I visited a maker of automation for small moulding shops. They want a take-out robot for their catalogue: three servo axes, standing on top of the injection press. It picks parts off the open mould, turns them a quarter turn and lays them face down on a belt. They expect 300 a year and want a works cost under €7,500.

**Fitting the press**
- The fixed platen's top has four M20 threads, 460 mm across the press by 150 mm along it. Distances below are from that pattern's middle and that top face.
- The mould's middle is 450 mm down. To pick parts off the moving half, the face that carries the gripper stands 600 to 850 mm in front. The belt is 1.3 m to the side.
- When raised, the bare gripper face must clear the platen's top by 350 mm.
- A crane passes 1.65 m above the platen. With the robot parked, nothing may stand over 550 mm in front, so moulds can be lifted straight out.
- Moulds open little. What goes between the halves may be 150 mm thick without the gripper.
- Everything on the platen together: 310 kg at most.

**Work**
- 5 kg including the gripper, its centre up to 100 mm off the gripper face.
- At most 3 s of arm movement in and out of the mould, including a 150 mm pull off the core.
- Returns to the same spot within 0.5 mm.
- Runs day and night, a part every 20 s, in oily dust, inside a guarded cell.
- Two vacuum circuits and one gripper air line. Setters change grippers often, and one must not go on turned round.

**Supply and safety**
- 230 V single phase, 1900 W. Air at 5 to 6 bar. EUROMAP 67 link to the press.
- After a power cut or emergency stop, the arm must not sink and the part must not drop.
- These shops have no electrician, so it must arrive wired.

---

**What has to move**

I estimate the moving masses as: carriage with drives and valves 29 kg, crosswise arm with head 24, first vertical stage 10, second stage with wrist 6, chains 3, load 5. That makes 77 kg on the traverse. All masses are still to be weighed.

**1. A riser sets depth against lift**

With the foot directly on the platen, the waiting gripper face would clear the platen by only 168 mm. A riser of at least 182 mm gives the 350 mm lift. Above 264 mm the tool no longer reaches 450 mm down. I choose 200 mm, which gives 368 mm of lift at the waiting height and 514 mm of depth.

**2. One cantilevered beam, closed in section**

- A second leg at the belt would carry the far end, but it stands on a floor that moves separately from the press, and somebody must level it. A welded pedestal with a long gusset carries the beam from the platen alone.
- The arm twists the beam by about 0.3 kN m. A 180 × 90 × 5 tube has J = 4A²t/s = 8.5 × 10⁶ mm⁴. Over the 340 mm beyond the gusset it turns 300 000 × 340 / (80 000 × 8.5 × 10⁶) = 0.00015 rad, or 0.15 mm at full reach. An open channel of the same wall has about 1/600 of that stiffness.
- A 10 mm wall adds 2400 mm² × 2.13 m of steel, 40 kg. That takes my 275 kg estimate past the 310 kg limit.

**3. The whole arm slides back**

A fixed boom with a trolley moves less mass, but it would always stand out far enough to hold the tool at 850 mm, against 550 allowed. So the arm itself runs over the carriage. Parked, the tool face is 395 mm in front. The price is a tail 838 mm behind the beam's middle.

**4. Two vertical stages under the crane**

- A one-piece arm must keep its top in the upper guide block, 800 mm above the platen, when it is fully down. Lifting it through the required 868 mm puts its top at 1.67 m, before any cable loop. Two stages with a doubling belt top out at 1.50 m.
- The drive moves the first stage 500 mm and the wrist moves 1000 mm. Of the two, only the second stage, 50 × 30 mm, enters the mould, and with the wrist it takes about 125 mm.
- At an emergency stop on the way up the belt pulls 11 kg × (59 − 9.8) m/s² = 540 N. Its working pull is 1000 N.

**5. Racks, with the motors on the moving parts**

A belt along the 2 m beam would be the springiest link in the traverse, and its stretch would change with position. Racks avoid that. Only the pinions are thinned, by 0.08 mm. Force is torque × ratio × 0.95 / pitch radius. Peak acceleration is π²/2 × distance / time², for a half-sine speed curve.

| Axis | Motor, reducer | Rated / peak | Needed |
|---|---|---|---|
| Traverse | 750 W, 4:1 | 378 / 1135 N | 77 kg × 3.8 m/s² = 293 N, for 1.3 m in 1.3 s |
| Crosswise | 400 W, 5:1 | 268 / 804 N | 48 kg × 4.6 m/s² = 221 N, for 150 mm in 0.4 s |
| Vertical | 400 W, 8:1 | 428 / 1286 N | (10 + 2 × 11) kg × 9.81 = 314 N to hold, about 500 N to lift |

Size 20 ball rails guide the traverse, the arm and the first stage, and size 15 the second. Their blocks carry the side loads. The reducers' own bearings carry the pinions.

**6. An air cylinder flips the tool**

The wrist needs two positions, so a fourth servo would be money for nothing. A 40 × 60 cylinder with a 16 mm rod pulls on a 28 mm lever: 0.5 MPa × 1056 mm² × 28 mm = 14.8 N m. The load sits 162 mm from the pivot and asks for 5 × 9.81 × 0.162 = 7.9 N m at rest, and 13.5 N m in the fastest lift. Adjustable stop screws square both ends of the swing. The tool plate has one 8 mm and one 6 mm dowel hole, so a gripper fits one way only.

**7. Stopping without sinking or dropping**

- The vertical motor's brake holds 2.4 N m × 8 / 0.0225 m = 853 N at the rack, against 314 N.
- With the coils off, pilot checks lock the flip, the gripper's double-solenoid valve stays where it was, and normally open valves keep the ejectors sucking.
- If the air fails too, a plain ejector loses its vacuum, and an air-closed gripper lets go as its line empties back through the valve. So the ejectors have a check valve and a separately switched blow-off, and the gripper line has a pilot check like the flip's. That line stays under pressure when the air is shut off, and the pilot check needs air to open, so setters open the gripper from the pendant before they shut the air off to change it.
- The drives brake first, and the contactor drops 0.5 s later. The traverse stops at 1135 N / 77 kg = 14.7 m/s², so in 0.13 s and 120 mm from full speed.

**8. The cabinet travels with the robot**

A floor cabinet would have to be wired on site. This one hangs on the beam's short end, where its weight also counters the overhang. Three cable chains carry the cables and hoses: beam to carriage, carriage to arm, arm to second stage. The valves and ejectors ride on the carriage, which keeps the air lines to the wrist short.

Bare terminals would leave the mains, the guard switch and the reset button to an electrician. So the junction box gets a 5 m mains lead with a 16 A plug in the works. Packed with the robot are the EUROMAP 67 lead with its plugs on, and the cell's guard switch and outside reset button on one common plug. These and the pendant still have to go into the parts list, which so far has only their sockets.

**Making 300 a year**

- Pedestal, beam and riser: S235 plate and tube, cut and welded. Castings would need patterns and would not be lighter. Windows in the pedestal flange let the torch in. The beam is straightened after welding, then its 8 mm seat strips are milled to 5 mm, leaving a shoulder that aligns rails and rack.
- Arm and both stages: 6063 extrusions. About 290 m of arm profile a year repays its die, and the screw ports come free. Only the guide seats are milled.
- Carriage, head, mounts and wrist: milled 6061, to keep moving mass down.
- Racks and pinions: C45, the racks milled and the pinions hobbed. The crosswise and vertical axes use the same pinion design.
- Cabinet shell, valve box, covers and chain brackets: DC01 sheet, laser cut and bent.
- Bought: motors, reducers, drives, rails and blocks, belt, idlers, chains, cylinder, valves, ejectors, oiler and electrical apparatus.

**Assembly and service**

1. Bolt the beam to the pedestal; fit rails and rack against their shoulders, and run the traverse blocks on.
2. Run the arm into its blocks, then screw the carriage plate to them, so the blocks line up on the rails first.
3. Lower the arm and carriage on to the traverse blocks; fit stops and buffers.
4. Fit the traverse and crosswise reducers, each with its pinion already keyed on. The pinion passes through the reducer's seat.
5. Mount the head, slide in both stages, then fit the belt as a set with its idlers and forks. It is changed the same way. The vertical drive follows, also with its pinion on.
6. Add wrist, valve box, chains, cabinet and cables.

The oiler feeds the eight traverse and crosswise blocks. The four vertical ones are greased by hand.

**Check against the brief**

- Platen pattern 460 × 150: met, with 22 mm holes.
- Depth 450: met, 514. Front 600 to 850: met, 395 to 995, which leaves room for the 150 mm pull. Belt at 1.3 m: met, 1.457 m.
- Lift 350: met, 368 waiting and 418 at the top.
- Height 1.65 m: met, 1.50 m.
- Parked 550: met, 395 to the tool face and about 485 to the gripper cable's loose end.
- Thickness 150: met, about 125.
- Mass 310 kg: 275 kg estimated, to be weighed.
- Payload 5 kg at 100 mm: to be tested. The flip has only 1.3 N m to spare at 5 bar, before friction and the tool plate's own weight. If it gives way, a 50 mm cylinder and a wider fork in the wrist plate must replace the present ones.
- In and out in 3 s: 0.8 + 0.4 + 0.4 + 0.8 = 2.4 s calculated, to be tested.
- Return within 0.5 mm: to be tested. Vertical rack play is doubled at the wrist, to 0.16 mm.
- A part every 20 s, day and night, in oily dust: to be tested. The racks run open, inside the guarded cell.
- Two vacuum circuits, gripper line, one-way gripper: met, with three ports for 6 mm tube and dowel holes of 8 and 6 mm.
- EUROMAP 67: relays and socket are fitted, the lead is still to be listed; the link is to be tested.
- Arrives wired: not yet met. Five plugs go in on site, for the mains, the pendant, both ends of the press lead, and the guard switch with the reset button. But the gripper cable ends loose at the wrist, and needs a connector that the model doesn't have yet.
- 230 V, 1900 W: motors and 24 V supply add up to 1550 + 150 = 1700 W before losses, to be measured.
- No sinking or dropping after a power cut or stop: provided for while the air lasts, to be tested; still missed in a long power cut, once the compressor stands still. The ejectors' check valves and the gripper line's pilot check then hold the part only until cups and seals have leaked; how long both hold an oily part has to be tested. To outlast that, the robot needs an air tank behind a check valve, sized for the longest cut, which the buyer has yet to name. If the belt breaks, the second stage falls until the buffer on its catch lands on a lug. Two 9 mm belts side by side, each good for 1000 × 9 / 15 = 600 N, must replace the single one. The wider idlers, forks, clamps and cover for them still have to be worked out, and the model doesn't have them yet. Whether one belt alone stands the 540 N of an emergency stop has to be tested, as the masses behind that figure are estimates. The two belts must be in and these tests passed before release, because a setter may stand underneath.
- Works cost €7,500: not costed; the full parts list has to be priced before release. Catalogue drives, cut and welded plate, the shared pinion and the air wrist serve it.

design.py (build123d, millimetres) builds the pieces and their assembly, and ends with product, the parts list, where each made piece names the folder of its shop programs. Its other words: bodies: what moves as one, the first standing still; joins: how the copies of a body hold; joints: a tree, each at 0 in the pose drawn; stops: copies that meet at the end of a range; loops: pins that close a linkage; couples: gears, screws, belts and cables; cables: drawn only; order: each copy with the way it comes from, and how far; show: about six seconds of the product at work; stands: false if it is held, hung or bolted down; mounted: what a wall, door or bench holds; edge: stands at a table's edge; yearly: how many are made in a year; spec: the ratings, loads, sizes and flows of such a product; drives: what moves each axis; tools: tool points with their payload. Part 1 of 5:

FILE: design.py
"""Three-axis servo take-out robot for an injection moulding press, with a telescopic arm and an air flip wrist.

x runs along the beam from the cabinet's wall, y across from the beam's middle, z up from the underside of the foot.
"""
import cmath
import functools
import math
from collections import namedtuple

from build123d import *


X, Y, Z = Vector(1, 0, 0), Vector(0, 1, 0), Vector(0, 0, 1)
BOTH = (-1, 1)


def place(origin, z_dir=Z, x_dir=X):
    return Plane(origin=origin, x_dir=x_dir, z_dir=z_dir).location


def spots(xs, ys, zs):
    """Every combination of the given coordinates; a single number stands for itself."""
    xs, ys, zs = ([v] if isinstance(v, (int, float)) else v for v in (xs, ys, zs))
    return [Vector(x, y, z) for x in xs for y in ys for z in zs]


def pair(middle, half):
    return [middle - half, middle + half]


def row(first, pitch, count):
    return [first + k * pitch for k in range(count)]


def carried(at, points):
    return [(at * Pos(p)).position for p in points]


TRAVERSE_RANGE = (-1100, 400)
CROSS_RANGE = (-100, 500)
STAGE_RANGE = (-435, 65)  # the wrist goes twice as far
STAGE_UP = 40  # where the arm waits above the mould
FLIP_RANGE = (0, 90)

# ---- Standard parts
PITCH = {3: 0.5, 4: 0.7, 5: 0.8, 6: 1.0, 8: 1.25, 10: 1.5, 16: 2.0}  # ISO metric coarse threads
TAP_DRILL = {3: 2.5, 4: 3.3, 5: 4.2, 6: 5.0, 8: 6.8, 10: 8.5, 16: 14}
CLEARANCE = {3: 3.4, 4: 4.5, 5: 5.5, 6: 6.6, 8: 9, 10: 11}  # ISO 273, medium
COUNTERBORE = {3: 6.5, 4: 8, 5: 10, 6: 11, 8: 15}
CAP_HEAD = {3: (5.5, 3, 2.5), 4: (7, 4, 3), 5: (8.5, 5, 4), 6: (10, 6, 5), 8: (13, 8, 6), 10: (16, 10, 8)}  # ISO 4762: across, high, key
BUTTON_HEAD = {3: (5.7, 1.65, 2), 4: (7.6, 2.2, 2.5), 5: (9.5, 2.75, 3)}  # ISO 7380
CLINCH_NUT = {3: (4.2, 6.3, 1.5), 4: (5.4, 7.9, 2)}  # self-clinching: hole, across, high
STUD_D = 5  # flush self-clinching studs, with ISO 7040 nuts
Guide = namedtuple("Guide", "w h waist hole head sink high gap block_w block_l steel_l along across thread deep oil")
GUIDE_20 = Guide(20, 17.5, 14.6, 6, 9.5, 8.5, 30, 4.6, 44, 77.5, 50.5, 36, 32, 5, 6, 6)  # ISO 12090-1 profile rail, size 20, narrow block
GUIDE_15 = Guide(15, 15, 11, 4.5, 7.5, 5.3, 28, 4.3, 34, 61.4, 39.4, 26, 26, 4, 5, 4)  # ISO 12090-1, size 15
RAIL_PITCH = 60
BUFFER_D, BUFFER_L, BUFFER_STUD = 20, 30, 10
SWITCH_W, SWITCH_L, SWITCH_HOLES, SWITCH_NOSE = 18, 34, 10.5, 14
FLAG_GAP, ARM_GAP = 2.5, 4.5  # a switch is sure to see steel within 4, and to let go of steel beyond 7.5 and of aluminium beyond 3
DATUM_W, DATUM_H, SEAT_ROOM = 4, 1.5, 1  # on an extrusion, the lip that a rail or block is pushed against, and the room on its other side
DOWEL_D, SMALL_DOWEL_D, DOWEL_L = 6, 4, 20  # ISO 8734
DOWEL_FIT = 0.02  # the hole that holds a dowel is reamed this much under, the one that slips over it this much over
LEAD_IN, PILOT_PLAY = 0.3, 0.04
SHEET, SHEET_2, SHEET_3 = 1.5, 2, 3  # every bend's inner radius is one thickness

# ---- Pedestal
FOOT_X, FOOT_L, FOOT_W, FOOT_T = 405, 340, 220, 18
FACE_STOCK = 2  # milled off the foot, the flange and the riser's plates after welding
FOOT_HOLES, FOOT_HOLE, FOOT_BOLT = (290, 176), 18, 16
SIDE_T, SIDE_GAP = 8, 116
FLANGE_X, FLANGE_Z, FLANGE_T = (235, 1512), 338, 10
KNEE_Z, KNEE_R, GUSSET_TIP = 172, 75, (1502, 268)
GUSSET_HOLES, GUSSET_HOLE = [(735, 234), (1066, 268), (1397, 302)], 48
WEB_X, WEB_T, GUSSET_RIB_X, GUSSET_RIB_H = (256, 546), 8, (900, 1230, 1460), 60  # ribs between the sides
FLANGE_MID, BOLT_PITCH = sum(FLANGE_X) / 2, 206
BEAM_BOLTS = spots(row(FLANGE_MID - 3 * BOLT_PITCH, BOLT_PITCH, 7), pair(0, 78), FLANGE_Z)

# ---- Beam
BEAM_X, BEAM_W, BEAM_H, BEAM_R = (10, 2140), 180, 90, 10
BEAM_WALL = 5
PAD_W, PAD_T = 30, 12
BEAM_Z = FLANGE_Z + FLANGE_T + PAD_T
BEAM_TOP = BEAM_Z + BEAM_H
SEAT_W, SEAT_T = 25, 5
SEAT_STOCK = 3  # milled off seats and pads once the beam is welded and straightened; what is left standing on a seat is its datum shoulder
RAIL_X, RAIL_L, RAIL_Y, RAIL_Z = 1110, 1970, 65, BEAM_TOP + SEAT_T
STOP_L, STOP_W, STOP_H, STOP_Y = 45, 50, 55, 15
CAP_LAP = 18
TRAY_X, TRAY_Y, TRAY_Z, TRAY_H = (228, 2170), (150, 246), 320, 36
HANGER_X, HANGER_T, HANGER_D, HANGER_TOP = (365, 1237, 2050), 12, 18, 410
HANGER_LEG, TRAY_STUDS = 16, spots(HANGER_X, (172, 224), TRAY_Z + SHEET_2)
FLAG_X, FLAG_SIDE, FLAG_Z, FLAG_SCREW_X = (155, 405), 18, 425, (175, 290)
FLAG_Y = (BEAM_W + FLAG_SIDE) / 2
TRAY_TIE_X, TRAY_TIE_W = [x for middle in row(140, 80, 3) for x in pair(middle, 3.5)], 32  # each row is two ties, side by side and staggered
OILER_X, OILER_Z, REGULATOR_X, REGULATOR_Z = 336, 176, 470, 262

# ---- Cabinet
CABINET_L, CABINET_HALF, CABINET_Z, CABINET_R = 360, 221, (187, 640), 19
DOOR_Z, DOOR_D, DOOR_GAP = (210, 603), 18, 1
LIP_W, DOORWAY_Z = 20, (228, 585)  # the frame behind the doors: the walls' returns, a sill and a head
SEAL_W, SEAL_H, SEAL_INSET = 10, 19.5, (6, 4)  # the doors' seal stands 2 higher than its room
HINGE_Z, HINGE_L, HINGE_T, HINGE_OUT, HINGE_HOLES, DOOR_SWING = (272, 542), 58, 5, 6, (13, -8.5, 18), 120
LATCH_X, LATCH_Z, LATCH_SIZE, LATCH_AXLE_Z = -288, 403, (32, 140), 440
CAM_L, CAM_T, CAM_RAMP = 62, 4, (7, 3)  # its ramps draw the door on to the seal
HOOD_Y, HOOD_H, HOOD_BRIM = (-35, 186), 39, 14
HOOD_SLOT, HOOD_SLOT_PITCH, HOOD_SLOT_COUNT = (36, 3.5), (70, 10), (5, 19)
GRILLE_AT, GRILLE_SIDE, GRILLE_HOLE, GRILLE_SCREWS = [(138, 500), (-132, 500)], 116, 88, 82.5  # the holes of a 92 mm fan
BRACKET_HALF, BRACKET_H, BRACKET_L, BRACKET_T = 75, 70, 48, 5
ENTRY_Y, ENTRY_Z, ENTRY_SIZE = 138, 333, (72, 16)
PORTS = {"pendant": (-125, 262), "press": (-129, 318), "spare": (-27, 258), "guard": (-6, 305), "isolator": (-152, 215), "aux": (63, 225), "lamp": (-156, 373), "reset": (168, 215)}
PORT_HOLE = 22.5  # IEC 60947-5-1 panel hole
ROOF_PLUG_XY, ROOF_PLUG_D, ROOF_HOLE = (-322, -142), 42, 32
JUNCTION_Y, JUNCTION_Z, JUNCTION_SIZE, CONDUIT_Y = 138, 365, (112, 154, 148), -167
PANEL_Z, PANEL_T = (215, 610), 5
PANEL_WAY, PANEL_WAY_X, PANEL_WAY_Z = (120, 34, 14), (-270, -110), 372  # a cable way's length, width and corner
# Apparatus on the panel: side, x, z, width, height, depth
APPARATUS = {
    "Servo drive": [(1, x, 490, 60, 160, 170) for x in (-95, -170, -245)],
    "Line filter": [(1, -290, 278, 55, 70, 45)],
    "Contactor": [(1, -215, 278, 45, 70, 85)],
    "Motion controller": [(-1, -115, 504, 150, 130, 50)],
    "Power supply": [(-1, -265, 504, 98, 130, 38)],
    "Fuse block": [(-1, -190, 385, 32, 70, 45)],
    "Circuit breaker": [(-1, -300, 285, 36, 84, 70)],
    "Safety relay": [(-1, -235, 290, 45, 96, 112)],
    "Press relay block": [(-1, -140, 285, 110, 76, 55)],
}
EAR, EAR_T = 12, 2
EARTH_T, MAINS_EARTH, BOND_X, BOND_Z, BEAM_EARTH, DOOR_EARTH = 1.5, (-335, 420), -30, (445, 400, 360), (-28, 405), (-45, 380)
DRIVE_EARTH_OUT, DRIVE_EARTH_Z = 22, 580  # beside each drive's upper ear
RESISTOR_Y, RESISTOR_ENDS, RESISTOR_SIZE, GROMMET_OUT, GROMMET_HOLE = row(30, 50, 3), (1, -1, -1), (165, 40, 20), 118, 10  # one for each drive

# ---- Gearing and motors
Gear = namedtuple("Gear", "module teeth width hub_d hub_l bore key")
BIG_GEAR, SMALL_GEAR = Gear(2, 24, 22, 34, 12, 20, 6), Gear(1.5, 30, 18, 30, 14, 16, 5)
BACKLASH, HUB_GAP, KEY_L = 0.08, 9, 25  # only the pinions are thinned
Servo = namedtuple("Servo", "frame pilot circle screw shaft reach key length flange_t")
BIG_SERVO, SMALL_SERVO, BRAKE_SERVO = Servo(80, 70, 90, 5, 19, 35, 6, 97, 8), Servo(60, 50, 70, 4, 14, 30, 5, 100, 7), Servo(60, 50, 70, 4, 14, 30, 5, 135, 7)
Reducer = namedtuple("Reducer", "side body neck length pilot flange flange_t holes")
BIG_REDUCER, SMALL_REDUCER = Reducer(80, 72, 13, 100, 60, 110, 14, 94), Reducer(62, 55, 22, 95, 50, 0, 0, 70 / math.sqrt(2))
TRAVERSE_RATIO, CROSS_RATIO, VERTICAL_RATIO = 4, 5, 8
ENCODER_CAP_L = 15
Rack = namedtuple("Rack", "module side teeth hole_pitch holes")
TRAVERSE_RACK, CROSS_RACK, VERTICAL_RACK = Rack(2, 25, 295, 125, 15), Rack(1.5, 18, 146, 105, 7), Rack(1.5, 18, 132, 95, 7)
RACK_SINK = 5.5


def pitch_radius(gear):
    return gear.module * gear.teeth / 2


def tooth_pitch(gear):
    return math.pi * gear.module


def keyway_top(gear):
    return (gear.bore + gear.key) / 2 - 0.2  # DIN 6885


def rack_length(rack):
    return rack.teeth * tooth_pitch(rack)


def rack_holes(rack):
    """Where the screw heads seat, in the rack's own coordinates."""
    first = (rack_length(rack) - rack.hole_pitch * (rack.holes - 1)) / 2
    return spots(row(first, rack.hole_pitch, rack.holes), -(rack.side + 0.25 * rack.module) / 2, rack.side - RACK_SINK)


def rail_holes(guide, length):
    count = int((length - 14) // RAIL_PITCH) + 1
    return spots(row(-RAIL_PITCH * (count - 1) / 2, RAIL_PITCH, count), 0, guide.h - guide.sink)


def oil_port(guide):
    return Vector(guide.block_l / 2, 0, (guide.h + guide.high) / 2 - 0.6)


def block_holes(guide, beyond):
    return spots(pair(0, guide.along / 2), pair(0, guide.across / 2), guide.high + beyond)


# ---- Carriage
CARRIAGE_X, CARRIAGE_Y, CARRIAGE_T, CARRIAGE_NOSE = (1250, 1645), (-146, 200), 15, (68, 54)
CARRIAGE_Z = RAIL_Z + GUIDE_20.high
CARRIAGE_TOP = CARRIAGE_Z + CARRIAGE_T
TRAVERSE_BLOCK_X = (1294, 1600)
TRAVERSE_PINION = (1312, -8)
ARM_X, CROSS_RAIL_HALF, CROSS_BLOCK_Y = 1443, 43, (-100, 115)
CROSS_MOTOR_Y, CROSS_MOUNT_X, MOUNT_T, CROSS_MOUNT_W, CROSS_MOUNT_H = 35, 1558, 15, 90, 118
MOUNT_EAR = (18, 12)
GUARD_X, GUARD_DROP, GUARD_HOLES = (1540, 1617), 60, (17, 32)
BUFFER_POST = (38, 30, 27)
LUG = (30, 20, 26)
DUCT_X, DUCT_Y, DUCT_Z, DUCT_H = (1250, 1760), (156, 240), 470, 28
POST_X, POST_Y, POST_SIZE, POST_WALL = 1582, 150, (40, 60), 4
POST_FOOT, POST_FOOT_HOLES = (60, 100, 8), (40, 82)
DECK_X, DECK_Y, DECK_Z, DECK_T, TONGUE_Y = (1285, 1620), (85, 252), 797, 6, 335
DISTRIBUTOR_Y, DISTRIBUTOR_Z, DISTRIBUTOR_L, DISTRIBUTOR_HOLES, OIL_OUTLETS = 142, (705, 610), 70, 58, row(-18, 12, 4)
ZONE_PLATE_XY, ZONE_PLATE_SIZE, ZONE_CABLE_HOLE = (1275, 103), (30, 24, 35), 12  # the switch is wholly over its flag at the end of the stroke
HOME_SWITCH_Y, HOME_SWITCH_Z, HOME_BRACKET_T, HOME_FOOT_HOLES = 60, (558, 585), 5, (26, 40)

# ---- Valve box
BOX_X, BOX_Y, BOX_Z, BOX_H = (1272, 1623), (68, 269), DECK_Z + DECK_T, 208
LID_Z, LID_TOP, LID_R, LID_PLAY = 998, (1055, 1022), 36, 0.3
LID_SLOT, LID_SLOT_W = ((1306, 1036), (1400, 1021)), 9
KNOCKOUTS = [(170, 963, 42), (230, 963, 24)]
BOX_SLOTS, BOX_SLOT = [(1510, 963), (1547, 963)], (28, 12)
BACK_KNOCKOUT = (1448, 963, 84, 30)
AIR_BLOCK_X, AIR_BLOCK_Y, AIR_BLOCK_SIZE = 1369, 304, (22, 56, 48)
EJECTOR_Y, EJECTOR_SIZE = (134, 172), (84, 22, 38)  # their bodies
MANIFOLD_Y, MANIFOLD_SIZE = 122, (84, 70, 32)
BOARD_XY, BOARD_SIZE, STANDOFF_L = (1535, 128), (120, 80, 1.6), 10
BOARD_HOLES, BOARD_HOLE, BOARD_R = spots(row(-55, 55, 3), pair(0, 35), 0), 3.2, 3
VALVE_PLUGS, SWITCH_PLUGS = spots(row(-47, 9, 6), -27, 0), [*spots(row(14, 14, 3), -27, 0), Vector(-24, 27, 0), *spots(row(14, 14, 2), -16, 0)]
TOOL_PLUG, MAIN_PLUG = Vector(-41, 27, 0), Vector(25, 27, 0)
VALVE_X, VALVE_H = row(24, -16, 4), 27  # flip, grip and both ejectors
COILS = [(x, end) for x in VALVE_X[:2] for end in BOTH] + [(x, -1) for x in VALVE_X[2:]]
FLOOR_WAY, FLOOR_WAY_XY, BACK_WAY, BACK_WAY_Z = (58, 28, 12), (1579, 200), (52, 58, 5), 34  # cable ways

# ---- Crosswise arm and head
ARM_Y, ARM_W, ARM_H, ARM_Z = (-678, 290), 130, 84, CARRIAGE_TOP + GUIDE_20.high
ARM_TOP = ARM_Z + ARM_H
ARM_RIB, ARM_PORT_HALF, ARM_PORT_Z, ARM_GROOVES = 22, 57, (15, 42, 69), (12, 36, 47, 74)
CROSS_RAIL_Y, CROSS_RAIL_L = -185, 930
GUIDE_Y, GUIDE_H, ARM_TIE_Y = (-575, 255), 18, row(-545, 50, 3)
HEAD_X, HEAD_Z, HEAD_T = (1375, 1533), (365, 620), 20
HEAD_FRONT = ARM_Y[0] - HEAD_T
HEAD_BLOCK_Z, HEAD_WINDOW = (405, 560), (1480, 478, 44, 26)
VERTICAL_MOTOR_Z, VERTICAL_MOUNT_Z, VERTICAL_MOUNT_FRONT = 540, (420, 600), (-766, -798)
TOP_SWITCH_Y = -788  # three switching distances clear of the rack
UP_FLAG_Y, UP_FLAG_Z, UP_FLAG_HOLES = (-797, -750), (530, 581), 38  # it covers the top switch from the waiting height to beyond the stroke's end

# ---- Telescope
COLUMN_X = 1472
STAGE_W, STAGE_D, STAGE_Z = 68, 35, (270, 1070)
STAGE_BACK = HEAD_FRONT - GUIDE_20.high
STAGE_FRONT = STAGE_BACK - STAGE_D
STAGE_PORT, STAGE_RAIL_L, STAGE_BLOCK_Z = (26, 10), 790, (405, 485)
END_T = 15
SLIDER_W, SLIDER_D, SLIDER_Z, SLIDER_PORT, SLIDER_RAIL_L = 50, 30, (290, 972), 19, 682
SLIDER_BACK = STAGE_FRONT - GUIDE_15.high
SLIDER_FRONT = SLIDER_BACK - SLIDER_D
COVER_X, COVER_Y, COVER_Z, COVER_LIP = (1386, 1436), (-807, -739), (256, 1084), 9
COVER_HOLE = (1422, 1017, 7)
STAGE_BUFFER = (1518, -713)
# The catch holds the second stage at the end of its stroke if the belt is off
CATCH_SIZE, CATCH_HOLES, CATCH_LUG = (16, 54, 68), (22, 44), (1500.5, 345)
CATCH_Z = CATCH_LUG[1] + LUG[0] / 2 + BUFFER_L - STAGE_RANGE[0]
# Doubling belt, ISO 13050 HTD 5M, 15 wide, and its idlers
BELT_X, BELT_Y, BELT_W, BELT_PITCH, BELT_BACK, BELT_TOOTH = 1414, -773, 15, 5, 1.7, (3, 2.06)
IDLER_TEETH, IDLER_Z, IDLER_W, IDLER_FLANGE = 28, (310, 1025), 21, 50
BEARING_D, BEARING_W, BEARING_PRESS = 22, 6, 0.01  # ISO 15 ball bearing 6900 in an M7 seat
BELT_R = IDLER_TEETH * BELT_PITCH / (2 * math.pi)
BELT_LAND = BELT_R - 0.57
CLEVIS_W, CLEVIS_D, CLEVIS_GAP, CLEVIS_BASE, CLEVIS_AXLE = 36, 28, 24, 12, 40
AXLE_BUSH_D, AXLE_BUSH_L, AXLE_BUSH_PRESS = 13, 7.4, 0.02  # pressed into the clevis, it stands 0.1 off the bearing's inner ring
JACK_HALF, JACK_L, JACK_DOG = 12, 30, (4, 3)  # ISO 4028 M6
CLAMP_GROOVE = (BELT_W + 4.4, BELT_TOOTH[0] + 0.4, 2.3)
CLAMP_GROOVES = spots(0, row(-5 * BELT_PITCH, BELT_PITCH, 11), 0)
CLAMP_SIZE, CLAMP_HOLES, HEAD_CLAMP_Z, SLIDER_CLAMP_Z = (36, 50, 8), (27, 30), 480, 900
PIN_D, PIN_HEAD, PIN_TAIL, CLIP_GROOVE = 10, (14, 2), 3.5, (9.6, 1.1)  # DIN 471 circlip 10 x 1
PIN_PLAY, PIN_LEAD, CLIP_PLAY = 0.02, 0.6, 0.1
CARRIER_ANGLE = (55, 25, 6)
TUBE_COVER_Z, TUBE_SPACER_L = (342, 548), 15
TUBE_COVER_D = TUBE_SPACER_L + SHEET

# ---- Wrist
WRIST_W, WRIST_T, WRIST_FRONT, WRIST_WING_Y = 120, 15, -880, -812
WRIST_Z = SLIDER_Z[0] - WRIST_T
PIVOT_Y, PIVOT_Z, LEVER = -833, 150, 28
CYLINDER_Y, TRUNNION_Z, CYLINDER_D, CYLINDER_CAP_D, CYLINDER_Z = PIVOT_Y - LEVER, WRIST_Z + WRIST_T / 2, 46, 58, (214, 304)
KNUCKLE_W, BOSS_R = 26, 13
TRUNNION_D, TRUNNION_L, TRUNNION_SPAN, TRUNNION_SEAT, TRUNNION_LOCK = 8, 35, 60, 8, 40
BUSH_D, BUSH_L, BUSH_FLANGE, BUSH_PRESS = 12, 12, (18, 1), 0.04  # ISO 3547 flanged bush in an H7 seat, one from each side
TOOL_W, TOOL_Y, TOOL_DROP, TOOL_T, CHEEK_T = 68, (-55, 43), 62, 12, 10
FORK_PLAY, CHEEK_GROOVE = 0.05, (CHEEK_T + 0.2, 2)  # the cheeks stand against the inner walls of their grooves, which set the play between the bushes' flanges
# Stop screws in the cheeks meet a pin in the knuckle, 2 short of each end of the cylinder's stroke
STOP_PIN_YZ, STOP_PIN_D, STOP_PIN_L = (18, 30), 8, 50
STOP_SCREW_L, STOP_SCREW_HEAD, STOP_SCREW_OUT = 20, (8, 3.5), 12  # ISO 4017 M5, and how far it stands out of the cheek
STOP_SCREW_TOPS = [(STOP_PIN_YZ[0], STOP_PIN_YZ[1] - STOP_PIN_D / 2), (-STOP_PIN_YZ[1], STOP_PIN_YZ[0] - STOP_PIN_D / 2)]  # for the tool facing down, and facing forward
TOOL_HOLES, TOOL_DOWELS = (58, 76), {-30: 8, 30: 6}  # four M6 and two unequal dowel holes, so that the gripper frame fits one way only
EYE_W, EYE_D, EYE_STUD, EYE_REACH = 14, 28, 10, 48  # ISO 12240-4 rod end, series K, size 10
PORT_HALF, PORT_Y, SECOND_PORT_Y = 50, -825, -843
PORTS_TO_TOOL = [(-PORT_HALF, PORT_Y), (PORT_HALF, SECOND_PORT_Y), (PORT_HALF, PORT_Y)]  # two vacuum lines and the grip

# ---- Cable chains: width, height, link pitch, bend radius, run from the first pin to the bend, links, and whether the last end lies on its bracket
Chain = namedtuple("Chain", "w h pitch r run links lying")
TRAVERSE_CHAIN_Y, TRAVERSE_BEND_X = 198, 1968
CROSS_CHAIN_X, CROSS_BEND_Y = 1410, 382
VERTICAL_CHAIN_X, VERTICAL_BEND_Z = 1346, 1152
TRAVERSE_CHAIN = Chain(75, 35, 45, (DUCT_Z - TRAY_Z) / 2, 766, 27, True)
CROSS_CHAIN = Chain(52, 30, 40, (BOX_Z - ARM_TOP - SHEET) / 2, 724, 27, True)
VERTICAL_CHAIN = Chain(48, 35, 45, 65, 516, 23, False)
CHAIN_END, CHAIN_FLOOR, CHAIN_SIDE, CHAIN_PIN, CHAIN_PLAY = 44, 3, 5, 11, 0.2
CHAIN_BRACKET_X = (1315, 1372)
FIXED_BRACKET_Z, FIXED_BRACKET_WINDOW = (452, 655), (522, 566)
MOVING_BRACKET_Z, MOVING_BRACKET_TIP = (722, 871), (1497, 550, 624)
MOVING_BRACKET_RIB = (10, 150, 18)

RISER_XY, RISER_BASE_L, RISER_T, RISER_H, RISER_RIB_T, RISER_RIB_HALF, RISER_SHIFT = (1955, -305), 530, 18, 200, 12, 125, -10
RISER_BASE_HOLES = (460, 150)  # to suit the platen

# ---- Where the pieces stand
BEAM_AT = place((BEAM_X[0], 0, BEAM_Z))
BEAM_END_AT = place((0, 0, BEAM_Z))
FLANGE_AT = place((FLANGE_X[0], 0, FLANGE_Z))
PAD_AT = [place((FLANGE_MID, s * (BEAM_W - PAD_W) / 2, FLANGE_Z + FLANGE_T), Z, s * X) for s in BOTH]
SIDE_AT = [place((FLANGE_X[0], s * (SIDE_GAP + SIDE_T) / 2, FOOT_T)) for s in BOTH]
SEAT_AT = [place((RAIL_X, s * (RAIL_Y + GUIDE_20.w / 2), BEAM_TOP), Z, s * X) for s in BOTH]
TRAVERSE_RAIL_AT = [place((RAIL_X, s * RAIL_Y, RAIL_Z)) for s in BOTH]
TRAVERSE_BLOCK_AT = [place(p, Z, oil_side) for p, oil_side in zip(spots(TRAVERSE_BLOCK_X, pair(0, RAIL_Y), RAIL_Z), (-X, X, X, X))]
OIL_ELBOW_AT = [place((at * Pos(oil_port(GUIDE_20))).position, at.x_axis.direction, Y * math.copysign(1, at.position.Y)) for at in TRAVERSE_BLOCK_AT]
TRAVERSE_PITCH_Y = TRAVERSE_PINION[1] + pitch_radius(BIG_GEAR)
TRAVERSE_RACK_AT = place((TRAVERSE_PINION[0] + 106 * tooth_pitch(BIG_GEAR), TRAVERSE_PITCH_Y, RAIL_Z), Z, -X)
RACK_SEAT_AT = place((RAIL_X, TRAVERSE_PITCH_Y - BIG_GEAR.module + TRAVERSE_RACK.side, BEAM_TOP))
STOP_FACE_X = (CARRIAGE_X[0] + TRAVERSE_RANGE[0] - BUFFER_L, CARRIAGE_X[1] + TRAVERSE_RANGE[1] + BUFFER_L)
STOP_AT = [place((x, STOP_Y, BEAM_TOP), Z, way) for x, way in zip(STOP_FACE_X, (X, -X))]
STOP_BUFFER_Z = CARRIAGE_Z + CARRIAGE_T / 2 - BEAM_TOP
BEAM_CAP_AT = place((BEAM_X[1], 0, BEAM_TOP))
TRAY_AT = place((TRAY_X[0], TRAY_Y[0], TRAY_Z))
SIDE_BACK = SIDE_GAP / 2 + SIDE_T
HANGER_AT = [place((x, BEAM_W / 2, TRAY_Z)) for x in HANGER_X]
FLAG_AT = place((FLAG_X[0], FLAG_Y, FLAG_Z))
OILER_AT, REGULATOR_AT = place((OILER_X, SIDE_BACK, OILER_Z)), place((REGULATOR_X, SIDE_BACK, REGULATOR_Z))
CABINET_X = -CABINET_L / 2
INNER_WALL_AT, OUTER_WALL_AT = place((0, 0, CABINET_Z[0])), place((-CABINET_L, 0, CABINET_Z[0]))
ROOF_AT, FLOOR_AT = place((CABINET_X, 0, CABINET_Z[1])), place((CABINET_X, 0, CABINET_Z[0]))
HOOD_AT = place((CABINET_X, sum(HOOD_Y) / 2, CABINET_Z[1]))
PANEL_AT = place((CABINET_X, 0, PANEL_Z[0]))
BRACKET_AT = place((0, 0, BEAM_TOP))
DOOR_MID = sum(DOOR_Z) / 2
DOOR_FACE = CABINET_HALF + DOOR_GAP + DOOR_D
DOOR_AT = {s: place((CABINET_X, s * DOOR_FACE, DOOR_MID), -s * Y, X) for s in BOTH}
DOOR_LIP_AT = [place((CABINET_X, s * CABINET_HALF, DOOR_MID), up * Z, s * up * X) for up in BOTH for s in BOTH]
HINGE_Y = CABINET_HALF + DOOR_GAP / 2
HINGE_AT = [place((0, s * HINGE_Y, z), -s * Z, X) for s in BOTH for z in HINGE_Z]
LATCH_AT = [place((LATCH_X, s * DOOR_FACE, LATCH_AXLE_Z), s * Y, -Z) for s in BOTH]
CAM_BEHIND = DOOR_FACE - CABINET_HALF + SHEET_2
CAM_AT = [place((LATCH_X, s * (DOOR_FACE - CAM_BEHIND), LATCH_AXLE_Z), -s * Y, -X) for s in BOTH]
GRILLE_PLACES = [place((-CABINET_L, y, z), -X, Y) for y, z in GRILLE_AT]
FAN_AT = place((-CABINET_L + SHEET_2, *GRILLE_AT[0]), X, Y)
PORT_AT = {name: place((0, y, z), X, Y) for name, (y, z) in PORTS.items()}
ENTRY_AT = place((0, ENTRY_Y, ENTRY_Z), X, Y)
JUNCTION_AT = place((-CABINET_L, JUNCTION_Y, JUNCTION_Z))
APPARATUS_AT = {name: [place((x, PANEL_T * (s > 0), z), Z, s * X) for s, x, z, *_ in items] for name, items in APPARATUS.items()}
PANEL_WAY_AT = [place((x, 0, PANEL_WAY_Z), Y, X) for x in PANEL_WAY_X]
GROMMET_AT = [place((CABINET_X + s * GROMMET_OUT, y, CABINET_Z[1])) for s, y in zip(RESISTOR_ENDS, RESISTOR_Y)]
# Earth lugs: the mains' own, three on the panel for the bonds, then those on the beam and on both doors
LUG_AT = [place(p, way, -Z) for p, way in [
    ((MAINS_EARTH[0], 0, MAINS_EARTH[1]), -Y), ((BOND_X, 0, BOND_Z[0]), -Y), ((BOND_X, 0, BOND_Z[1]), -Y), ((BOND_X, PANEL_T, BOND_Z[2]), Y), ((-SHEET_2, *BEAM_EARTH), -X),
    *[((DOOR_EARTH[0], s * (DOOR_FACE - SHEET), DOOR_EARTH[1]), -s * Y) for s in BOTH]]]
DOOR_STUD_AT = [at * Pos(0, 0, -SHEET) for at in LUG_AT[5:]]
DRIVE_LUG_AT = [place((x + DRIVE_EARTH_OUT, PANEL_T, DRIVE_EARTH_Z), Y, Z) for _, x, *_ in APPARATUS["Servo drive"]]
RESISTOR_AT = [place((CABINET_X, y, CABINET_Z[1])) for y in RESISTOR_Y]

CARRIAGE_AT = place((ARM_X, 0, CARRIAGE_Z))
TRAVERSE_DRIVE_AT = place((*TRAVERSE_PINION, CARRIAGE_TOP), Z, Y)
CROSS_BLOCK_AT = [place(p, -Z, Y * math.copysign(1, -p.Y)) for p in spots(pair(ARM_X, CROSS_RAIL_HALF), CROSS_BLOCK_Y, ARM_Z)]
OIL_FITTING_AT = [at * place(oil_port(GUIDE_20), X, Y) for at in CROSS_BLOCK_AT]
CROSS_PITCH_Z = ARM_Z + CROSS_RACK.side - CROSS_RACK.module
CROSS_MOTOR_Z = CROSS_PITCH_Z + pitch_radius(SMALL_GEAR)
CROSS_MOUNT_AT = place((CROSS_MOUNT_X, CROSS_MOTOR_Y, CARRIAGE_TOP))
CROSS_DRIVE_AT = place((CROSS_MOUNT_X + MOUNT_T, CROSS_MOTOR_Y, CROSS_MOTOR_Z), X, -Z)
GUARD_AT = place((GUARD_X[0], CROSS_MOTOR_Y, CARRIAGE_TOP + CROSS_MOUNT_H))
BUFFER_POST_AT = place((ARM_X, 0, CARRIAGE_TOP))
CROSS_BUFFER_Z = 15
DUCT_AT = place((DUCT_X[0], DUCT_Y[0], DUCT_Z))
POST_FOOT_AT = place((POST_X, POST_Y, CARRIAGE_TOP))
POST_AT = place((POST_X, POST_Y, CARRIAGE_TOP + POST_FOOT[2]))
DECK_AT = place((DECK_X[0], DECK_Y[0], DECK_Z))
DISTRIBUTOR_AT = [place((POST_X + POST_SIZE[0] / 2, DISTRIBUTOR_Y, z)) for z in DISTRIBUTOR_Z]
BOX_AT = place((BOX_X[0], BOX_Y[0], BOX_Z))
BOX_FLOOR = BOX_Z + SHEET
LID_AT = place((BOX_X[0], BOX_Y[0], LID_Z))
LID_SIDE_AT = [place((BOX_X[0], y, LID_Z)) for y in (BOX_Y[0] - LID_PLAY - SHEET, BOX_Y[1] + LID_PLAY)]
BOX_FRONT_AT, BOX_BACK_AT = BOX_AT, place((BOX_X[0], BOX_Y[1] - SHEET, BOX_Z))
EJECTOR_AT = [place((BOX_X[0] + 6, y, BOX_FLOOR)) for y in EJECTOR_Y]
MANIFOLD_AT = place((CROSS_CHAIN_X, MANIFOLD_Y, BOX_FLOOR))
AIR_BLOCK_AT = place((AIR_BLOCK_X, AIR_BLOCK_Y, BOX_Z))
FLOOR_WAY_AT = place((*FLOOR_WAY_XY, BOX_FLOOR), -Z, X)
BACK_WAY_AT = place((CROSS_CHAIN_X, BOX_Y[1] - SHEET, BOX_Z + BACK_WAY_Z), Y, X)
BOARD_POSTS = carried(Pos(*BOARD_XY, BOX_FLOOR), BOARD_HOLES)
BOARD_AT = place((*BOARD_XY, BOX_FLOOR + STANDOFF_L))
ZONE_PLATE_AT = place((*ZONE_PLATE_XY, CARRIAGE_Z))
ZONE_CABLE_X = ZONE_PLATE_XY[0] - SWITCH_W / 2
HOME_BRACKET_AT = place((ARM_X - ARM_W / 2 - ARM_GAP - SWITCH_NOSE, HOME_SWITCH_Y + SWITCH_W / 2, CARRIAGE_TOP))

ARM_AT = place((ARM_X, ARM_Y[0], ARM_Z))
CROSS_RAIL_AT = [place((x, CROSS_RAIL_Y, ARM_Z), -Z, Y) for x in pair(ARM_X, CROSS_RAIL_HALF)]
CROSS_RACK_AT = place((ARM_X + ARM_W / 2 + ARM_RIB, CROSS_MOTOR_Y - 115 * tooth_pitch(SMALL_GEAR), CROSS_PITCH_Z), X, Y)
CROSS_REACH = BUFFER_POST[1] / 2 + BUFFER_L + LUG[1] / 2
ARM_LUG_AT = [place((ARM_X, y, ARM_Z), -Z, X) for y in (CROSS_REACH - CROSS_RANGE[0], -CROSS_REACH - CROSS_RANGE[1])]
ARM_CAP_AT = place((ARM_X, ARM_Y[1], ARM_TOP), Z, Y)
GUIDE_AT = place((ARM_X - ARM_W / 2, GUIDE_Y[0], ARM_TOP))
HEAD_AT = place((COLUMN_X, ARM_Y[0], HEAD_Z[0]))
HEAD_BLOCK_AT = [place((COLUMN_X, STAGE_BACK, z), Y, Z) for z in HEAD_BLOCK_Z]
HEAD_LUG_Z = (STAGE_Z[0] + BUFFER_L + STAGE_RANGE[1] + LUG[1] / 2, STAGE_Z[1] - BUFFER_L + STAGE_RANGE[0] - LUG[1] / 2)
HEAD_LUG_AT = [place((STAGE_BUFFER[0], HEAD_FRONT, z), -Y, X) for z in HEAD_LUG_Z]
VERTICAL_PITCH_Y = STAGE_FRONT + VERTICAL_RACK.side - VERTICAL_RACK.module
VERTICAL_MOTOR_Y = VERTICAL_PITCH_Y + pitch_radius(SMALL_GEAR)
VERTICAL_MOUNT_AT = place((HEAD_X[1], VERTICAL_MOTOR_Y, VERTICAL_MOTOR_Z))
VERTICAL_DRIVE_AT = place((HEAD_X[1] + MOUNT_T, VERTICAL_MOTOR_Y, VERTICAL_MOTOR_Z), X, -Y)
ANCHOR_AT = place((BELT_X, HEAD_FRONT, HEAD_CLAMP_Z))
FIXED_BRACKET_AT = place((CHAIN_BRACKET_X[0], ARM_Y[0], FIXED_BRACKET_Z[0]))

STAGE_AT = place((COLUMN_X, STAGE_BACK, STAGE_Z[0]))
STAGE_RAIL_AT = place((COLUMN_X, STAGE_BACK, STAGE_Z[0] + 5 + STAGE_RAIL_L / 2), Y, Z)
STAGE_BLOCK_AT = [place((COLUMN_X, SLIDER_BACK, z), Y, s * Z) for s, z in zip(BOTH, STAGE_BLOCK_Z)]  # their grease nipples point away from each other
CATCH_LUG_AT = place((CATCH_LUG[0], STAGE_FRONT, CATCH_LUG[1]), -Y, Z)
VERTICAL_RACK_AT = place((COLUMN_X + STAGE_W / 2, VERTICAL_PITCH_Y, VERTICAL_MOTOR_Z + 108 * tooth_pitch(SMALL_GEAR)), X, -Z)
END_AT = [place((COLUMN_X, STAGE_BACK, z)) for z in (STAGE_Z[0] - END_T, STAGE_Z[1])]
END_MIDDLES = (STAGE_Z[0] - END_T / 2, STAGE_Z[1] + END_T / 2)
CLEVIS_AT = [place((BELT_X, BELT_Y, IDLER_Z[0] - CLEVIS_AXLE)), place((BELT_X, BELT_Y, IDLER_Z[1] + CLEVIS_AXLE), -Z, X)]
JACK_AT = [place((x, BELT_Y, IDLER_Z[1] + CLEVIS_AXLE)) for x in pair(BELT_X, JACK_HALF)]
IDLER_AT = [place((BELT_X, BELT_Y, z), X, Y) for z in IDLER_Z]
COVER_AT = place((COVER_X[0], COVER_Y[0], COVER_Z[0]))
CLAMP_AT = [place((BELT_X, BELT_Y + s * BELT_LAND, z), s * Y, X) for s, z in ((1, HEAD_CLAMP_Z), (-1, SLIDER_CLAMP_Z))]

SLIDER_AT = place((COLUMN_X, SLIDER_BACK, SLIDER_Z[0]))
SLIDER_RAIL_AT = place((COLUMN_X, SLIDER_BACK, sum(SLIDER_Z) / 2), Y, Z)
CARRIER_AT = place((COLUMN_X - SLIDER_W / 2, BELT_Y - BELT_LAND - BELT_BACK, SLIDER_CLAMP_Z), Z, -X)
CATCH_AT = place((COLUMN_X + SLIDER_W / 2, SLIDER_BACK, CATCH_Z))
CATCH_BUFFER = Vector(CATCH_SIZE[0] / 2, GUIDE_15.high / 2, 0)
TUBE_COVER_AT = place((COLUMN_X, SLIDER_FRONT, TUBE_COVER_Z[0]))
TUBE_SPACER_SPOTS = spots(pair(COLUMN_X, 18), SLIDER_FRONT, (TUBE_COVER_Z[0] + 10, TUBE_COVER_Z[1] - 10))
MOVING_BRACKET_Y = ARM_Y[0] - VERTICAL_CHAIN.h - 2 * VERTICAL_CHAIN.r
MOVING_BRACKET_AT = place((CHAIN_BRACKET_X[0], MOVING_BRACKET_Y, MOVING_BRACKET_Z[0]))
SPACER_L, SPACER_SPOTS = SLIDER_FRONT - MOVING_BRACKET_Y, spots(COLUMN_X + 18, SLIDER_FRONT, (572, 606))
WRIST_AT = place((COLUMN_X, SLIDER_BACK, WRIST_Z))
PIVOT_AT = place((COLUMN_X, PIVOT_Y, PIVOT_Z))
EYE = Vector(COLUMN_X, CYLINDER_Y, PIVOT_Z - LEVER)
TRUNNION = Vector(COLUMN_X, CYLINDER_Y, TRUNNION_Z)
ELBOW_AT = [place((COLUMN_X + x, y, SLIDER_Z[0]), Z, Vector(math.copysign(12, x) - x, PORT_Y - y, 0)) for x, y in PORTS_TO_TOOL]
TOOL_PORT_AT = [place((COLUMN_X + x, y, WRIST_Z), -Z, X) for x, y in PORTS_TO_TOOL]
FORK_W = KNUCKLE_W + 2 * BUSH_FLANGE[1] + FORK_PLAY + 2 * CHEEK_T
CHEEK_X = pair(COLUMN_X, (FORK_W - CHEEK_T) / 2)
CHEEK_AT = [place((x, PIVOT_Y, PIVOT_Z)) for x in CHEEK_X]
CHEEK_GROOVES, CHEEK_GROOVE_L = spots(pair(0, (FORK_W + CHEEK_GROOVE[0]) / 2 - CHEEK_T), sum(TOOL_Y) / 2, TOOL_T - TOOL_DROP), TOOL_Y[1] - TOOL_Y[0] + 14
STOP_SCREW_AT = [at * place((0, y, z - STOP_SCREW_HEAD[1]), Z, Y) for at in CHEEK_AT for y, z in STOP_SCREW_TOPS]
PIN_LOCKS = [(Vector(0, 0, 0), Z), (Vector(0, -LEVER, -LEVER), -Y)]  # set screws keep both pins from turning in the cheeks

TRAVERSE_CHAIN_AT = place((TRAVERSE_BEND_X, TRAVERSE_CHAIN_Y, TRAY_Z + SHEET_2 + TRAVERSE_CHAIN.h / 2))
CROSS_CHAIN_AT = place((CROSS_CHAIN_X, CROSS_BEND_Y, ARM_TOP + SHEET + CROSS_CHAIN.h / 2), Z, Y)
VERTICAL_CHAIN_AT = place((VERTICAL_CHAIN_X, ARM_Y[0] - VERTICAL_CHAIN.h / 2, VERTICAL_BEND_Z), -Y, Z)
RACK_FACE = COLUMN_X + STAGE_W / 2 + VERTICAL_RACK.side
RACK_HOLE_Y = carried(VERTICAL_RACK_AT, rack_holes(VERTICAL_RACK))[0].Y
UP_FLAG_AT = place((RACK_FACE, UP_FLAG_Y[1], UP_FLAG_Z[0]))
SWITCH_AT = [
    place((*ZONE_PLATE_XY, FLAG_Z + FLAG_SIDE + FLAG_GAP + SWITCH_NOSE), -X, -Z),
    *[place((HOME_BRACKET_AT.position.X, HOME_SWITCH_Y + SWITCH_W / 2, z), -Y, X) for z in HOME_SWITCH_Z],
    place((RACK_FACE + SHEET_3 + FLAG_GAP + SWITCH_NOSE, TOP_SWITCH_Y, VERTICAL_MOUNT_Z[1]), Z, -X),
]
BUFFER_AT = [
    *[at * place((0, 0, STOP_BUFFER_Z), X, Y) for at in STOP_AT],
    *[place((ARM_X, s * BUFFER_POST[1] / 2, CARRIAGE_TOP + CROSS_BUFFER_Z), s * Y, X) for s in BOTH],
    *[place((*STAGE_BUFFER, z), way, X) for z, way in zip(STAGE_Z, (Z, -Z))],
    CATCH_AT * place(CATCH_BUFFER, -Z, X),
]


def chain_point(chain, s):
    """The point at a distance s along a chain from the start of its bend: one run comes along x, the other goes back above it."""
    turn = min(max(s, 0) / chain.r, math.pi)
    return complex(chain.r * math.sin(turn) + (s - turn * chain.r) * math.cos(turn), chain.r * (1 - math.cos(turn)))


@functools.cache
def chain_pins(chain, rolled=0):
    """The pins, as x + iz, when the bend has rolled on so far."""
    s = -chain.run - rolled
    pins = [chain_point(chain, s)]
    for _ in range(chain.links):
        s += chain.pitch
        for _ in range(6):
            s += chain.pitch - abs(chain_point(chain, s) - pins[-1])
        pins.append(chain_point(chain, s))
    return [p + rolled for p in pins]


def link_headings(pins):
    return [abs(math.degrees(cmath.phase(b - a))) for a, b in zip(pins, pins[1:])]


def link_places(chain, at):
    pins = chain_pins(chain)
    return [at * Pos(p.real, 0, p.imag) * Rot(0, -heading, 0) for p, heading in zip(pins, link_headings(pins))]


def end_places(chain, at):
    first, *_, last = [at * Pos(p.real, 0, p.imag) for p in chain_pins(chain)]
    return first, last * Rot(0 if chain.lying else 180, 0, 0)


def chain_holes(chain):
    """Where the screw heads seat in an end bracket, from its pin."""
    return spots(12 - CHAIN_END, pair(0, chain.w / 2 - CHAIN_SIDE - 7), CHAIN_FLOOR - chain.h / 2)


CHAINS = {"Traverse": (TRAVERSE_CHAIN, TRAVERSE_CHAIN_AT), "Cross": (CROSS_CHAIN, CROSS_CHAIN_AT), "Vertical": (VERTICAL_CHAIN, VERTICAL_CHAIN_AT)}
LINK_AT = {name: link_places(*chain) for name, chain in CHAINS.items()}
CHAIN_END_AT = {name: end_places(*chain) for name, chain in CHAINS.items()}
CHAIN_SEATS = {name: [carried(at, chain_holes(chain)) for at in CHAIN_END_AT[name]] for name, (chain, _) in CHAINS.items()}


def motor_holes(servo, reducer):
    half = servo.circle / math.sqrt(8)
    return spots(pair(0, half), pair(0, half), reducer.length + servo.flange_t)


def on_all(places, points):
    return [p for at in places for p in carried(at, points)]


# ---- Screws by job: head, thread, length, the way the shank points, and where each head seats
# All that ride on an axis, and the set screws, go in with medium thread locker.
Screws = namedtuple("Screws", "head d length way seats")
CAP, BUTTON = "Screw", "Button screw"
BOX_HOLD = [Vector(x, y, BOX_FLOOR) for x, y in ((1300, 100), (1300, 236), (1500, 236), (1606, 100))]
LID_SCREW_X, LID_SCREW_Z = (1308, 1594), 1005
SCREWS = {
    "beam": Screws(CAP, 10, 20, Z, BEAM_BOLTS),
    "traverse rails": Screws(CAP, 5, 20, -Z, on_all(TRAVERSE_RAIL_AT, rail_holes(GUIDE_20, RAIL_L))),
    "traverse rack": Screws(CAP, 5, 30, -Z, carried(TRAVERSE_RACK_AT, rack_holes(TRAVERSE_RACK))),
    "end stops": Screws(CAP, 5, 50, -Z, on_all(STOP_AT, spots((-36, -9), pair(0, 16), 44))),
    "beam cap": Screws(BUTTON, 4, 8, -Z, spots(BEAM_X[1] - 9, pair(0, 60), BEAM_TOP + SHEET)),
    "hangers": Screws(CAP, 5, 25, -Y, spots(HANGER_X, BEAM_W / 2 + HANGER_D, (380, 402))),
    "zone flag": Screws(CAP, 5, 20, -Y, spots(FLAG_SCREW_X, BEAM_W / 2 + FLAG_SIDE - RACK_SINK, FLAG_Z + FLAG_SIDE / 2)),
    "oiler": Screws(CAP, 6, 10, -Y, spots(pair(OILER_X, 76), SIDE_BACK + 3, OILER_Z + 34)),
    "regulator": Screws(CAP, 5, 10, -Y, spots(pair(REGULATOR_X, 30), SIDE_BACK + 3, REGULATOR_Z)),
    "cabinet": Screws(CAP, 8, 12, X, spots(-SHEET_2, pair(0, 60), (BEAM_Z + 25, BEAM_Z + 65))),
    "bracket foot": Screws(CAP, 5, 10, -Z, spots(30, pair(0, 45), BEAM_TOP + BRACKET_T)),
    "bracket back": Screws(CAP, 5, 8, X, spots(-SHEET_2, pair(0, 45), (BEAM_TOP + 28, BEAM_TOP + 55))),
    "hood": Screws(BUTTON, 3, 6, -Z, spots(row(CABINET_X - 166, 166, 3), (HOOD_Y[0] - 8, HOOD_Y[1] + 8), CABINET_Z[1] + SHEET)),
    "resistors": Screws(BUTTON, 3, 6, -Z, on_all(RESISTOR_AT, spots(pair(0, RESISTOR_SIZE[0] / 2 + EAR / 2), 0, 2))),
    "rear apparatus": Screws(BUTTON, 4, 6, -Y, [Vector(x, PANEL_T + EAR_T, z + k * (h + EAR) / 2) for items in APPARATUS.values() for s, x, z, w, h, d in items if s > 0 for k in BOTH]),
    "front apparatus": Screws(BUTTON, 4, 6, Y, [Vector(x, -EAR_T, z + k * (h + EAR) / 2) for items in APPARATUS.values() for s, x, z, w, h, d in items if s < 0 for k in BOTH]),
    "front earth": Screws(CAP, 5, 8, Y, on_all(LUG_AT[:3], [Z * EARTH_T])),
    "rear earth": Screws(CAP, 5, 8, -Y, carried(LUG_AT[3], [Z * EARTH_T])),
    "drive earth": Screws(CAP, 5, 8, -Y, on_all(DRIVE_LUG_AT, [Z * EARTH_T])),
    "beam earth": Screws(CAP, 5, 12, X, carried(LUG_AT[4], [Z * EARTH_T])),
    "fan": Screws(CAP, 4, 35, -X, carried(FAN_AT, spots(pair(0, GRILLE_SCREWS / 2), pair(0, GRILLE_SCREWS / 2), 27))),

    "grille": Screws(BUTTON, 4, 8, -X, carried(GRILLE_PLACES[1], spots(pair(0, GRILLE_SCREWS / 2), pair(0, GRILLE_SCREWS / 2), -SHEET_2))),
    "entry": Screws(BUTTON, 4, 8, X, carried(ENTRY_AT, spots(pair(0, ENTRY_SIZE[0] / 2 + 9), 0, -SHEET_2))),
    "junction box": Screws(BUTTON, 5, 8, -X, carried(JUNCTION_AT, spots(SHEET_2, pair(0, 55), pair(0, 55)))),
    "wall hinges": Screws(BUTTON, 4, 10, -X, on_all(HINGE_AT, spots(HINGE_T, HINGE_HOLES[0], pair(0, HINGE_HOLES[2])))),
    "front door hinges": Screws(BUTTON, 4, 6, X, on_all(HINGE_AT[:2], spots(-SHEET, HINGE_HOLES[1], pair(0, HINGE_HOLES[2])))),
    "rear door hinges": Screws(BUTTON, 4, 6, X, on_all(HINGE_AT[2:], spots(-SHEET, HINGE_HOLES[1], pair(0, HINGE_HOLES[2])))),
    "front latch": Screws(BUTTON, 4, 6, -Y, spots(LATCH_X, -DOOR_FACE + SHEET, (LATCH_Z - 58, LATCH_Z + 61))),
    "rear latch": Screws(BUTTON, 4, 6, Y, spots(LATCH_X, DOOR_FACE - SHEET, (LATCH_Z - 58, LATCH_Z + 61))),
    "front cam": Screws(CAP, 4, 10, -Y, carried(CAM_AT[0], [Z * CAM_T])),
    "rear cam": Screws(CAP, 4, 10, Y, carried(CAM_AT[1], [Z * CAM_T])),
    "traverse chain foot": Screws(BUTTON, 4, 8, -Z, CHAIN_SEATS["Traverse"][0]),

    "traverse blocks": Screws(CAP, 5, 12, -Z, on_all(TRAVERSE_BLOCK_AT, block_holes(GUIDE_20, 7))),
    "cross blocks": Screws(CAP, 5, 12, Z, on_all(CROSS_BLOCK_AT, block_holes(GUIDE_20, 7))),
    "buffer post": Screws(CAP, 5, 16, Z, spots(pair(ARM_X, 12), 0, CARRIAGE_TOP - 7)),
    "cross mount": Screws(CAP, 6, 25, -Z, spots(CROSS_MOUNT_X + MOUNT_T / 2, pair(CROSS_MOTOR_Y, (CROSS_MOUNT_W + MOUNT_EAR[0]) / 2 + 2), CARRIAGE_TOP + MOUNT_EAR[1])),
    "traverse reducer": Screws(CAP, 6, 20, -Z, carried(TRAVERSE_DRIVE_AT, spots(pair(0, BIG_REDUCER.holes / 2), pair(0, BIG_REDUCER.holes / 2), 8))),
    "traverse motor": Screws(CAP, 5, 16, -Z, carried(TRAVERSE_DRIVE_AT, motor_holes(BIG_SERVO, BIG_REDUCER))),
    "cross reducer": Screws(CAP, 5, 16, X, carried(CROSS_DRIVE_AT, spots(pair(0, SMALL_REDUCER.holes / 2), pair(0, SMALL_REDUCER.holes / 2), -8))),
    "cross motor": Screws(CAP, 4, 16, -X, carried(CROSS_DRIVE_AT, motor_holes(SMALL_SERVO, SMALL_REDUCER))),
    "guard": Screws(BUTTON, 4, 10, -Z, spots(CROSS_MOUNT_X + MOUNT_T / 2, pair(CROSS_MOTOR_Y, GUARD_HOLES[1]), CARRIAGE_TOP + CROSS_MOUNT_H + SHEET)),
    "duct": Screws(CAP, 5, 12, Z, spots(row(1275, 85, 5), DUCT_Y[0] - 13, CARRIAGE_Z - SHEET_2)),
    "post": Screws(CAP, 6, 20, -Z, spots(pair(POST_X, POST_FOOT_HOLES[0] / 2), pair(POST_Y, POST_FOOT_HOLES[1] / 2), CARRIAGE_TOP + POST_FOOT[2])),
    "distributor": Screws(CAP, 4, 20, -X, on_all(DISTRIBUTOR_AT, spots(16, 0, pair(0, DISTRIBUTOR_HOLES / 2)))),
    "zone plate": Screws(CAP, 4, 12, Z, carried(ZONE_PLATE_AT, spots((12, 24), 0, -SHEET_3))),
    "zone switch": Screws(CAP, 3, 20, X, carried(SWITCH_AT[0], spots(0, pair(0, SWITCH_HOLES / 2), SWITCH_W - 1))),
    "home bracket": Screws(CAP, 4, 12, -Z, carried(HOME_BRACKET_AT, spots(0, HOME_FOOT_HOLES, HOME_BRACKET_T))),
    "home switches": Screws(CAP, 3, 20, Y, on_all(SWITCH_AT[1:3], spots(0, pair(0, SWITCH_HOLES / 2), SWITCH_W - 1))),
    "valve box": Screws(BUTTON, 5, 8, -Z, BOX_HOLD),
    "manifold": Screws(CAP, 4, 12, -Z, carried(MANIFOLD_AT, spots(pair(0, MANIFOLD_SIZE[0] / 2 - 5), 0, 5))),
    "air block": Screws(CAP, 4, 12, Z, carried(AIR_BLOCK_AT, spots(0, pair(0, 20), -DECK_T))),
    "ejectors": Screws(CAP, 3, 10, -Z, on_all(EJECTOR_AT, spots((EJECTOR_SIZE[0] - 6,), pair(0, 6), 3))),
    "board": Screws(BUTTON, 3, 6, -Z, [p + Z * (STANDOFF_L + BOARD_SIZE[2]) for p in BOARD_POSTS]),
    "lid front": Screws(BUTTON, 3, 6, Y, spots(LID_SCREW_X, BOX_Y[0] - LID_PLAY - SHEET, LID_SCREW_Z)),
    "lid back": Screws(BUTTON, 3, 6, -Y, spots(LID_SCREW_X, BOX_Y[1] + LID_PLAY + SHEET, LID_SCREW_Z)),
    "traverse chain head": Screws(BUTTON, 4, 8, -Z, CHAIN_SEATS["Traverse"][1]),
    "cross chain foot": Screws(BUTTON, 4, 8, -Z, CHAIN_SEATS["Cross"][1]),

    "cross rails": Screws(CAP, 5, 20, Z, on_all(CROSS_RAIL_AT, rail_holes(GUIDE_20, CROSS_RAIL_L))),
    "cross rack": Screws(CAP, 5, 20, -X, carried(CROSS_RACK_AT, rack_holes(CROSS_RACK))),
    "arm lugs": Screws(CAP, 5, 30, Z, on_all(ARM_LUG_AT, spots(pair(0, 8), 0, 20))),
    "targets": Screws(BUTTON, 5, 6, X, [Vector(ARM_X - ARM_W / 2, HOME_SWITCH_Y - end, z) for end, z in zip(CROSS_RANGE[::-1], HOME_SWITCH_Z)]),
    "arm cap": Screws(BUTTON, 4, 8, -Z, spots((ARM_X + 18, ARM_X + 42), ARM_Y[1] - 9, ARM_TOP + SHEET)),
    "chain guide": Screws(BUTTON, 4, 8, -Z, spots(ARM_X + 12, row(GUIDE_Y[0] + 25, 260, 4), ARM_TOP + SHEET)),
    "cross chain head": Screws(BUTTON, 4, 10, -Z, CHAIN_SEATS["Cross"][0]),
    "head": Screws(CAP, 6, 30, Y, spots(pair(ARM_X, ARM_PORT_HALF), HEAD_FRONT + 7, [ARM_Z + z for z in ARM_PORT_Z])),
    "head blocks": Screws(CAP, 5, 16, -Y, on_all(HEAD_BLOCK_AT, block_holes(GUIDE_20, 11))),
    "head lugs": Screws(CAP, 5, 30, Y, on_all(HEAD_LUG_AT, spots(pair(0, 8), 0, 20))),
    "anchor": Screws(CAP, 6, 25, -Y, spots(BELT_X, ARM_Y[0] - 7, pair(HEAD_CLAMP_Z, 14))),
    "head clamp": Screws(CAP, 4, 16, Y, carried(CLAMP_AT[0], spots(pair(0, CLAMP_HOLES[0] / 2), pair(0, CLAMP_HOLES[1] / 2), -CLAMP_SIZE[2]))),
    "vertical mount": Screws(CAP, 6, 25, -X, spots(HEAD_X[1] + MOUNT_T, ARM_Y[0] - HEAD_T / 2, (436, 488, 586))),
    "vertical reducer": Screws(CAP, 5, 16, X, carried(VERTICAL_DRIVE_AT, spots(pair(0, SMALL_REDUCER.holes / 2), pair(0, SMALL_REDUCER.holes / 2), -8))),
    "vertical motor": Screws(CAP, 4, 16, -X, carried(VERTICAL_DRIVE_AT, motor_holes(BRAKE_SERVO, SMALL_REDUCER))),
    "top switch": Screws(CAP, 3, 25, -Z, carried(SWITCH_AT[3], spots(0, pair(0, SWITCH_HOLES / 2), SWITCH_W - 1))),
    "fixed bracket": Screws(CAP, 5, 12, -Y, spots(HEAD_X[0] + 11, ARM_Y[0] + SHEET_2, (464, 500))),
    "vertical chain foot": Screws(BUTTON, 4, 8, Y, CHAIN_SEATS["Vertical"][0]),

    "stage rail": Screws(CAP, 5, 20, -Y, carried(STAGE_RAIL_AT, rail_holes(GUIDE_20, STAGE_RAIL_L))),
    "stage blocks": Screws(CAP, 4, 10, -Y, on_all(STAGE_BLOCK_AT, block_holes(GUIDE_15, 6))),
    "vertical rack": Screws(CAP, 5, 20, -X, carried(VERTICAL_RACK_AT, rack_holes(VERTICAL_RACK))),
    "up flag": Screws(BUTTON, 4, 8, -X, spots(RACK_FACE + SHEET_3, RACK_HOLE_Y, pair(sum(UP_FLAG_Z) / 2, UP_FLAG_HOLES / 2))),
    "catch lug": Screws(CAP, 5, 30, Y, carried(CATCH_LUG_AT, spots(pair(0, 8), 0, 20))),
    "bottom plate": Screws(CAP, 6, 30, Z, spots(pair(COLUMN_X, STAGE_PORT[0]), STAGE_BACK - STAGE_PORT[1], STAGE_Z[0] - END_T)),
    "top plate": Screws(CAP, 6, 30, -Z, spots(pair(COLUMN_X, STAGE_PORT[0]), STAGE_BACK - STAGE_PORT[1], STAGE_Z[1] + END_T)),
    "bottom clevis": Screws(CAP, 6, 25, Z, spots(BELT_X, pair(BELT_Y, 7), STAGE_Z[0] - END_T)),
    "tensioner": Screws(CAP, 6, 30, -Z, spots(BELT_X, pair(BELT_Y, 7), STAGE_Z[1] + END_T)),  # they draw the upper clevis up to tension the belt, and tight against the jack screws
    "cover side": Screws(BUTTON, 4, 8, X, spots(COVER_X[0], (-792, -754), END_MIDDLES)),
    "cover front": Screws(BUTTON, 4, 8, Y, spots(COVER_X[1] - 10, COVER_Y[0], END_MIDDLES)),

    "slider rail": Screws(CAP, 4, 16, -Y, carried(SLIDER_RAIL_AT, rail_holes(GUIDE_15, SLIDER_RAIL_L))),
    "carrier": Screws(CAP, 4, 14, X, spots(COLUMN_X - SLIDER_W / 2 - CARRIER_ANGLE[2], SLIDER_FRONT + 6, pair(SLIDER_CLAMP_Z, 15))),
    "slider clamp": Screws(CAP, 4, 16, -Y, carried(CLAMP_AT[1], spots(pair(0, CLAMP_HOLES[0] / 2), pair(0, CLAMP_HOLES[1] / 2), -CLAMP_SIZE[2]))),
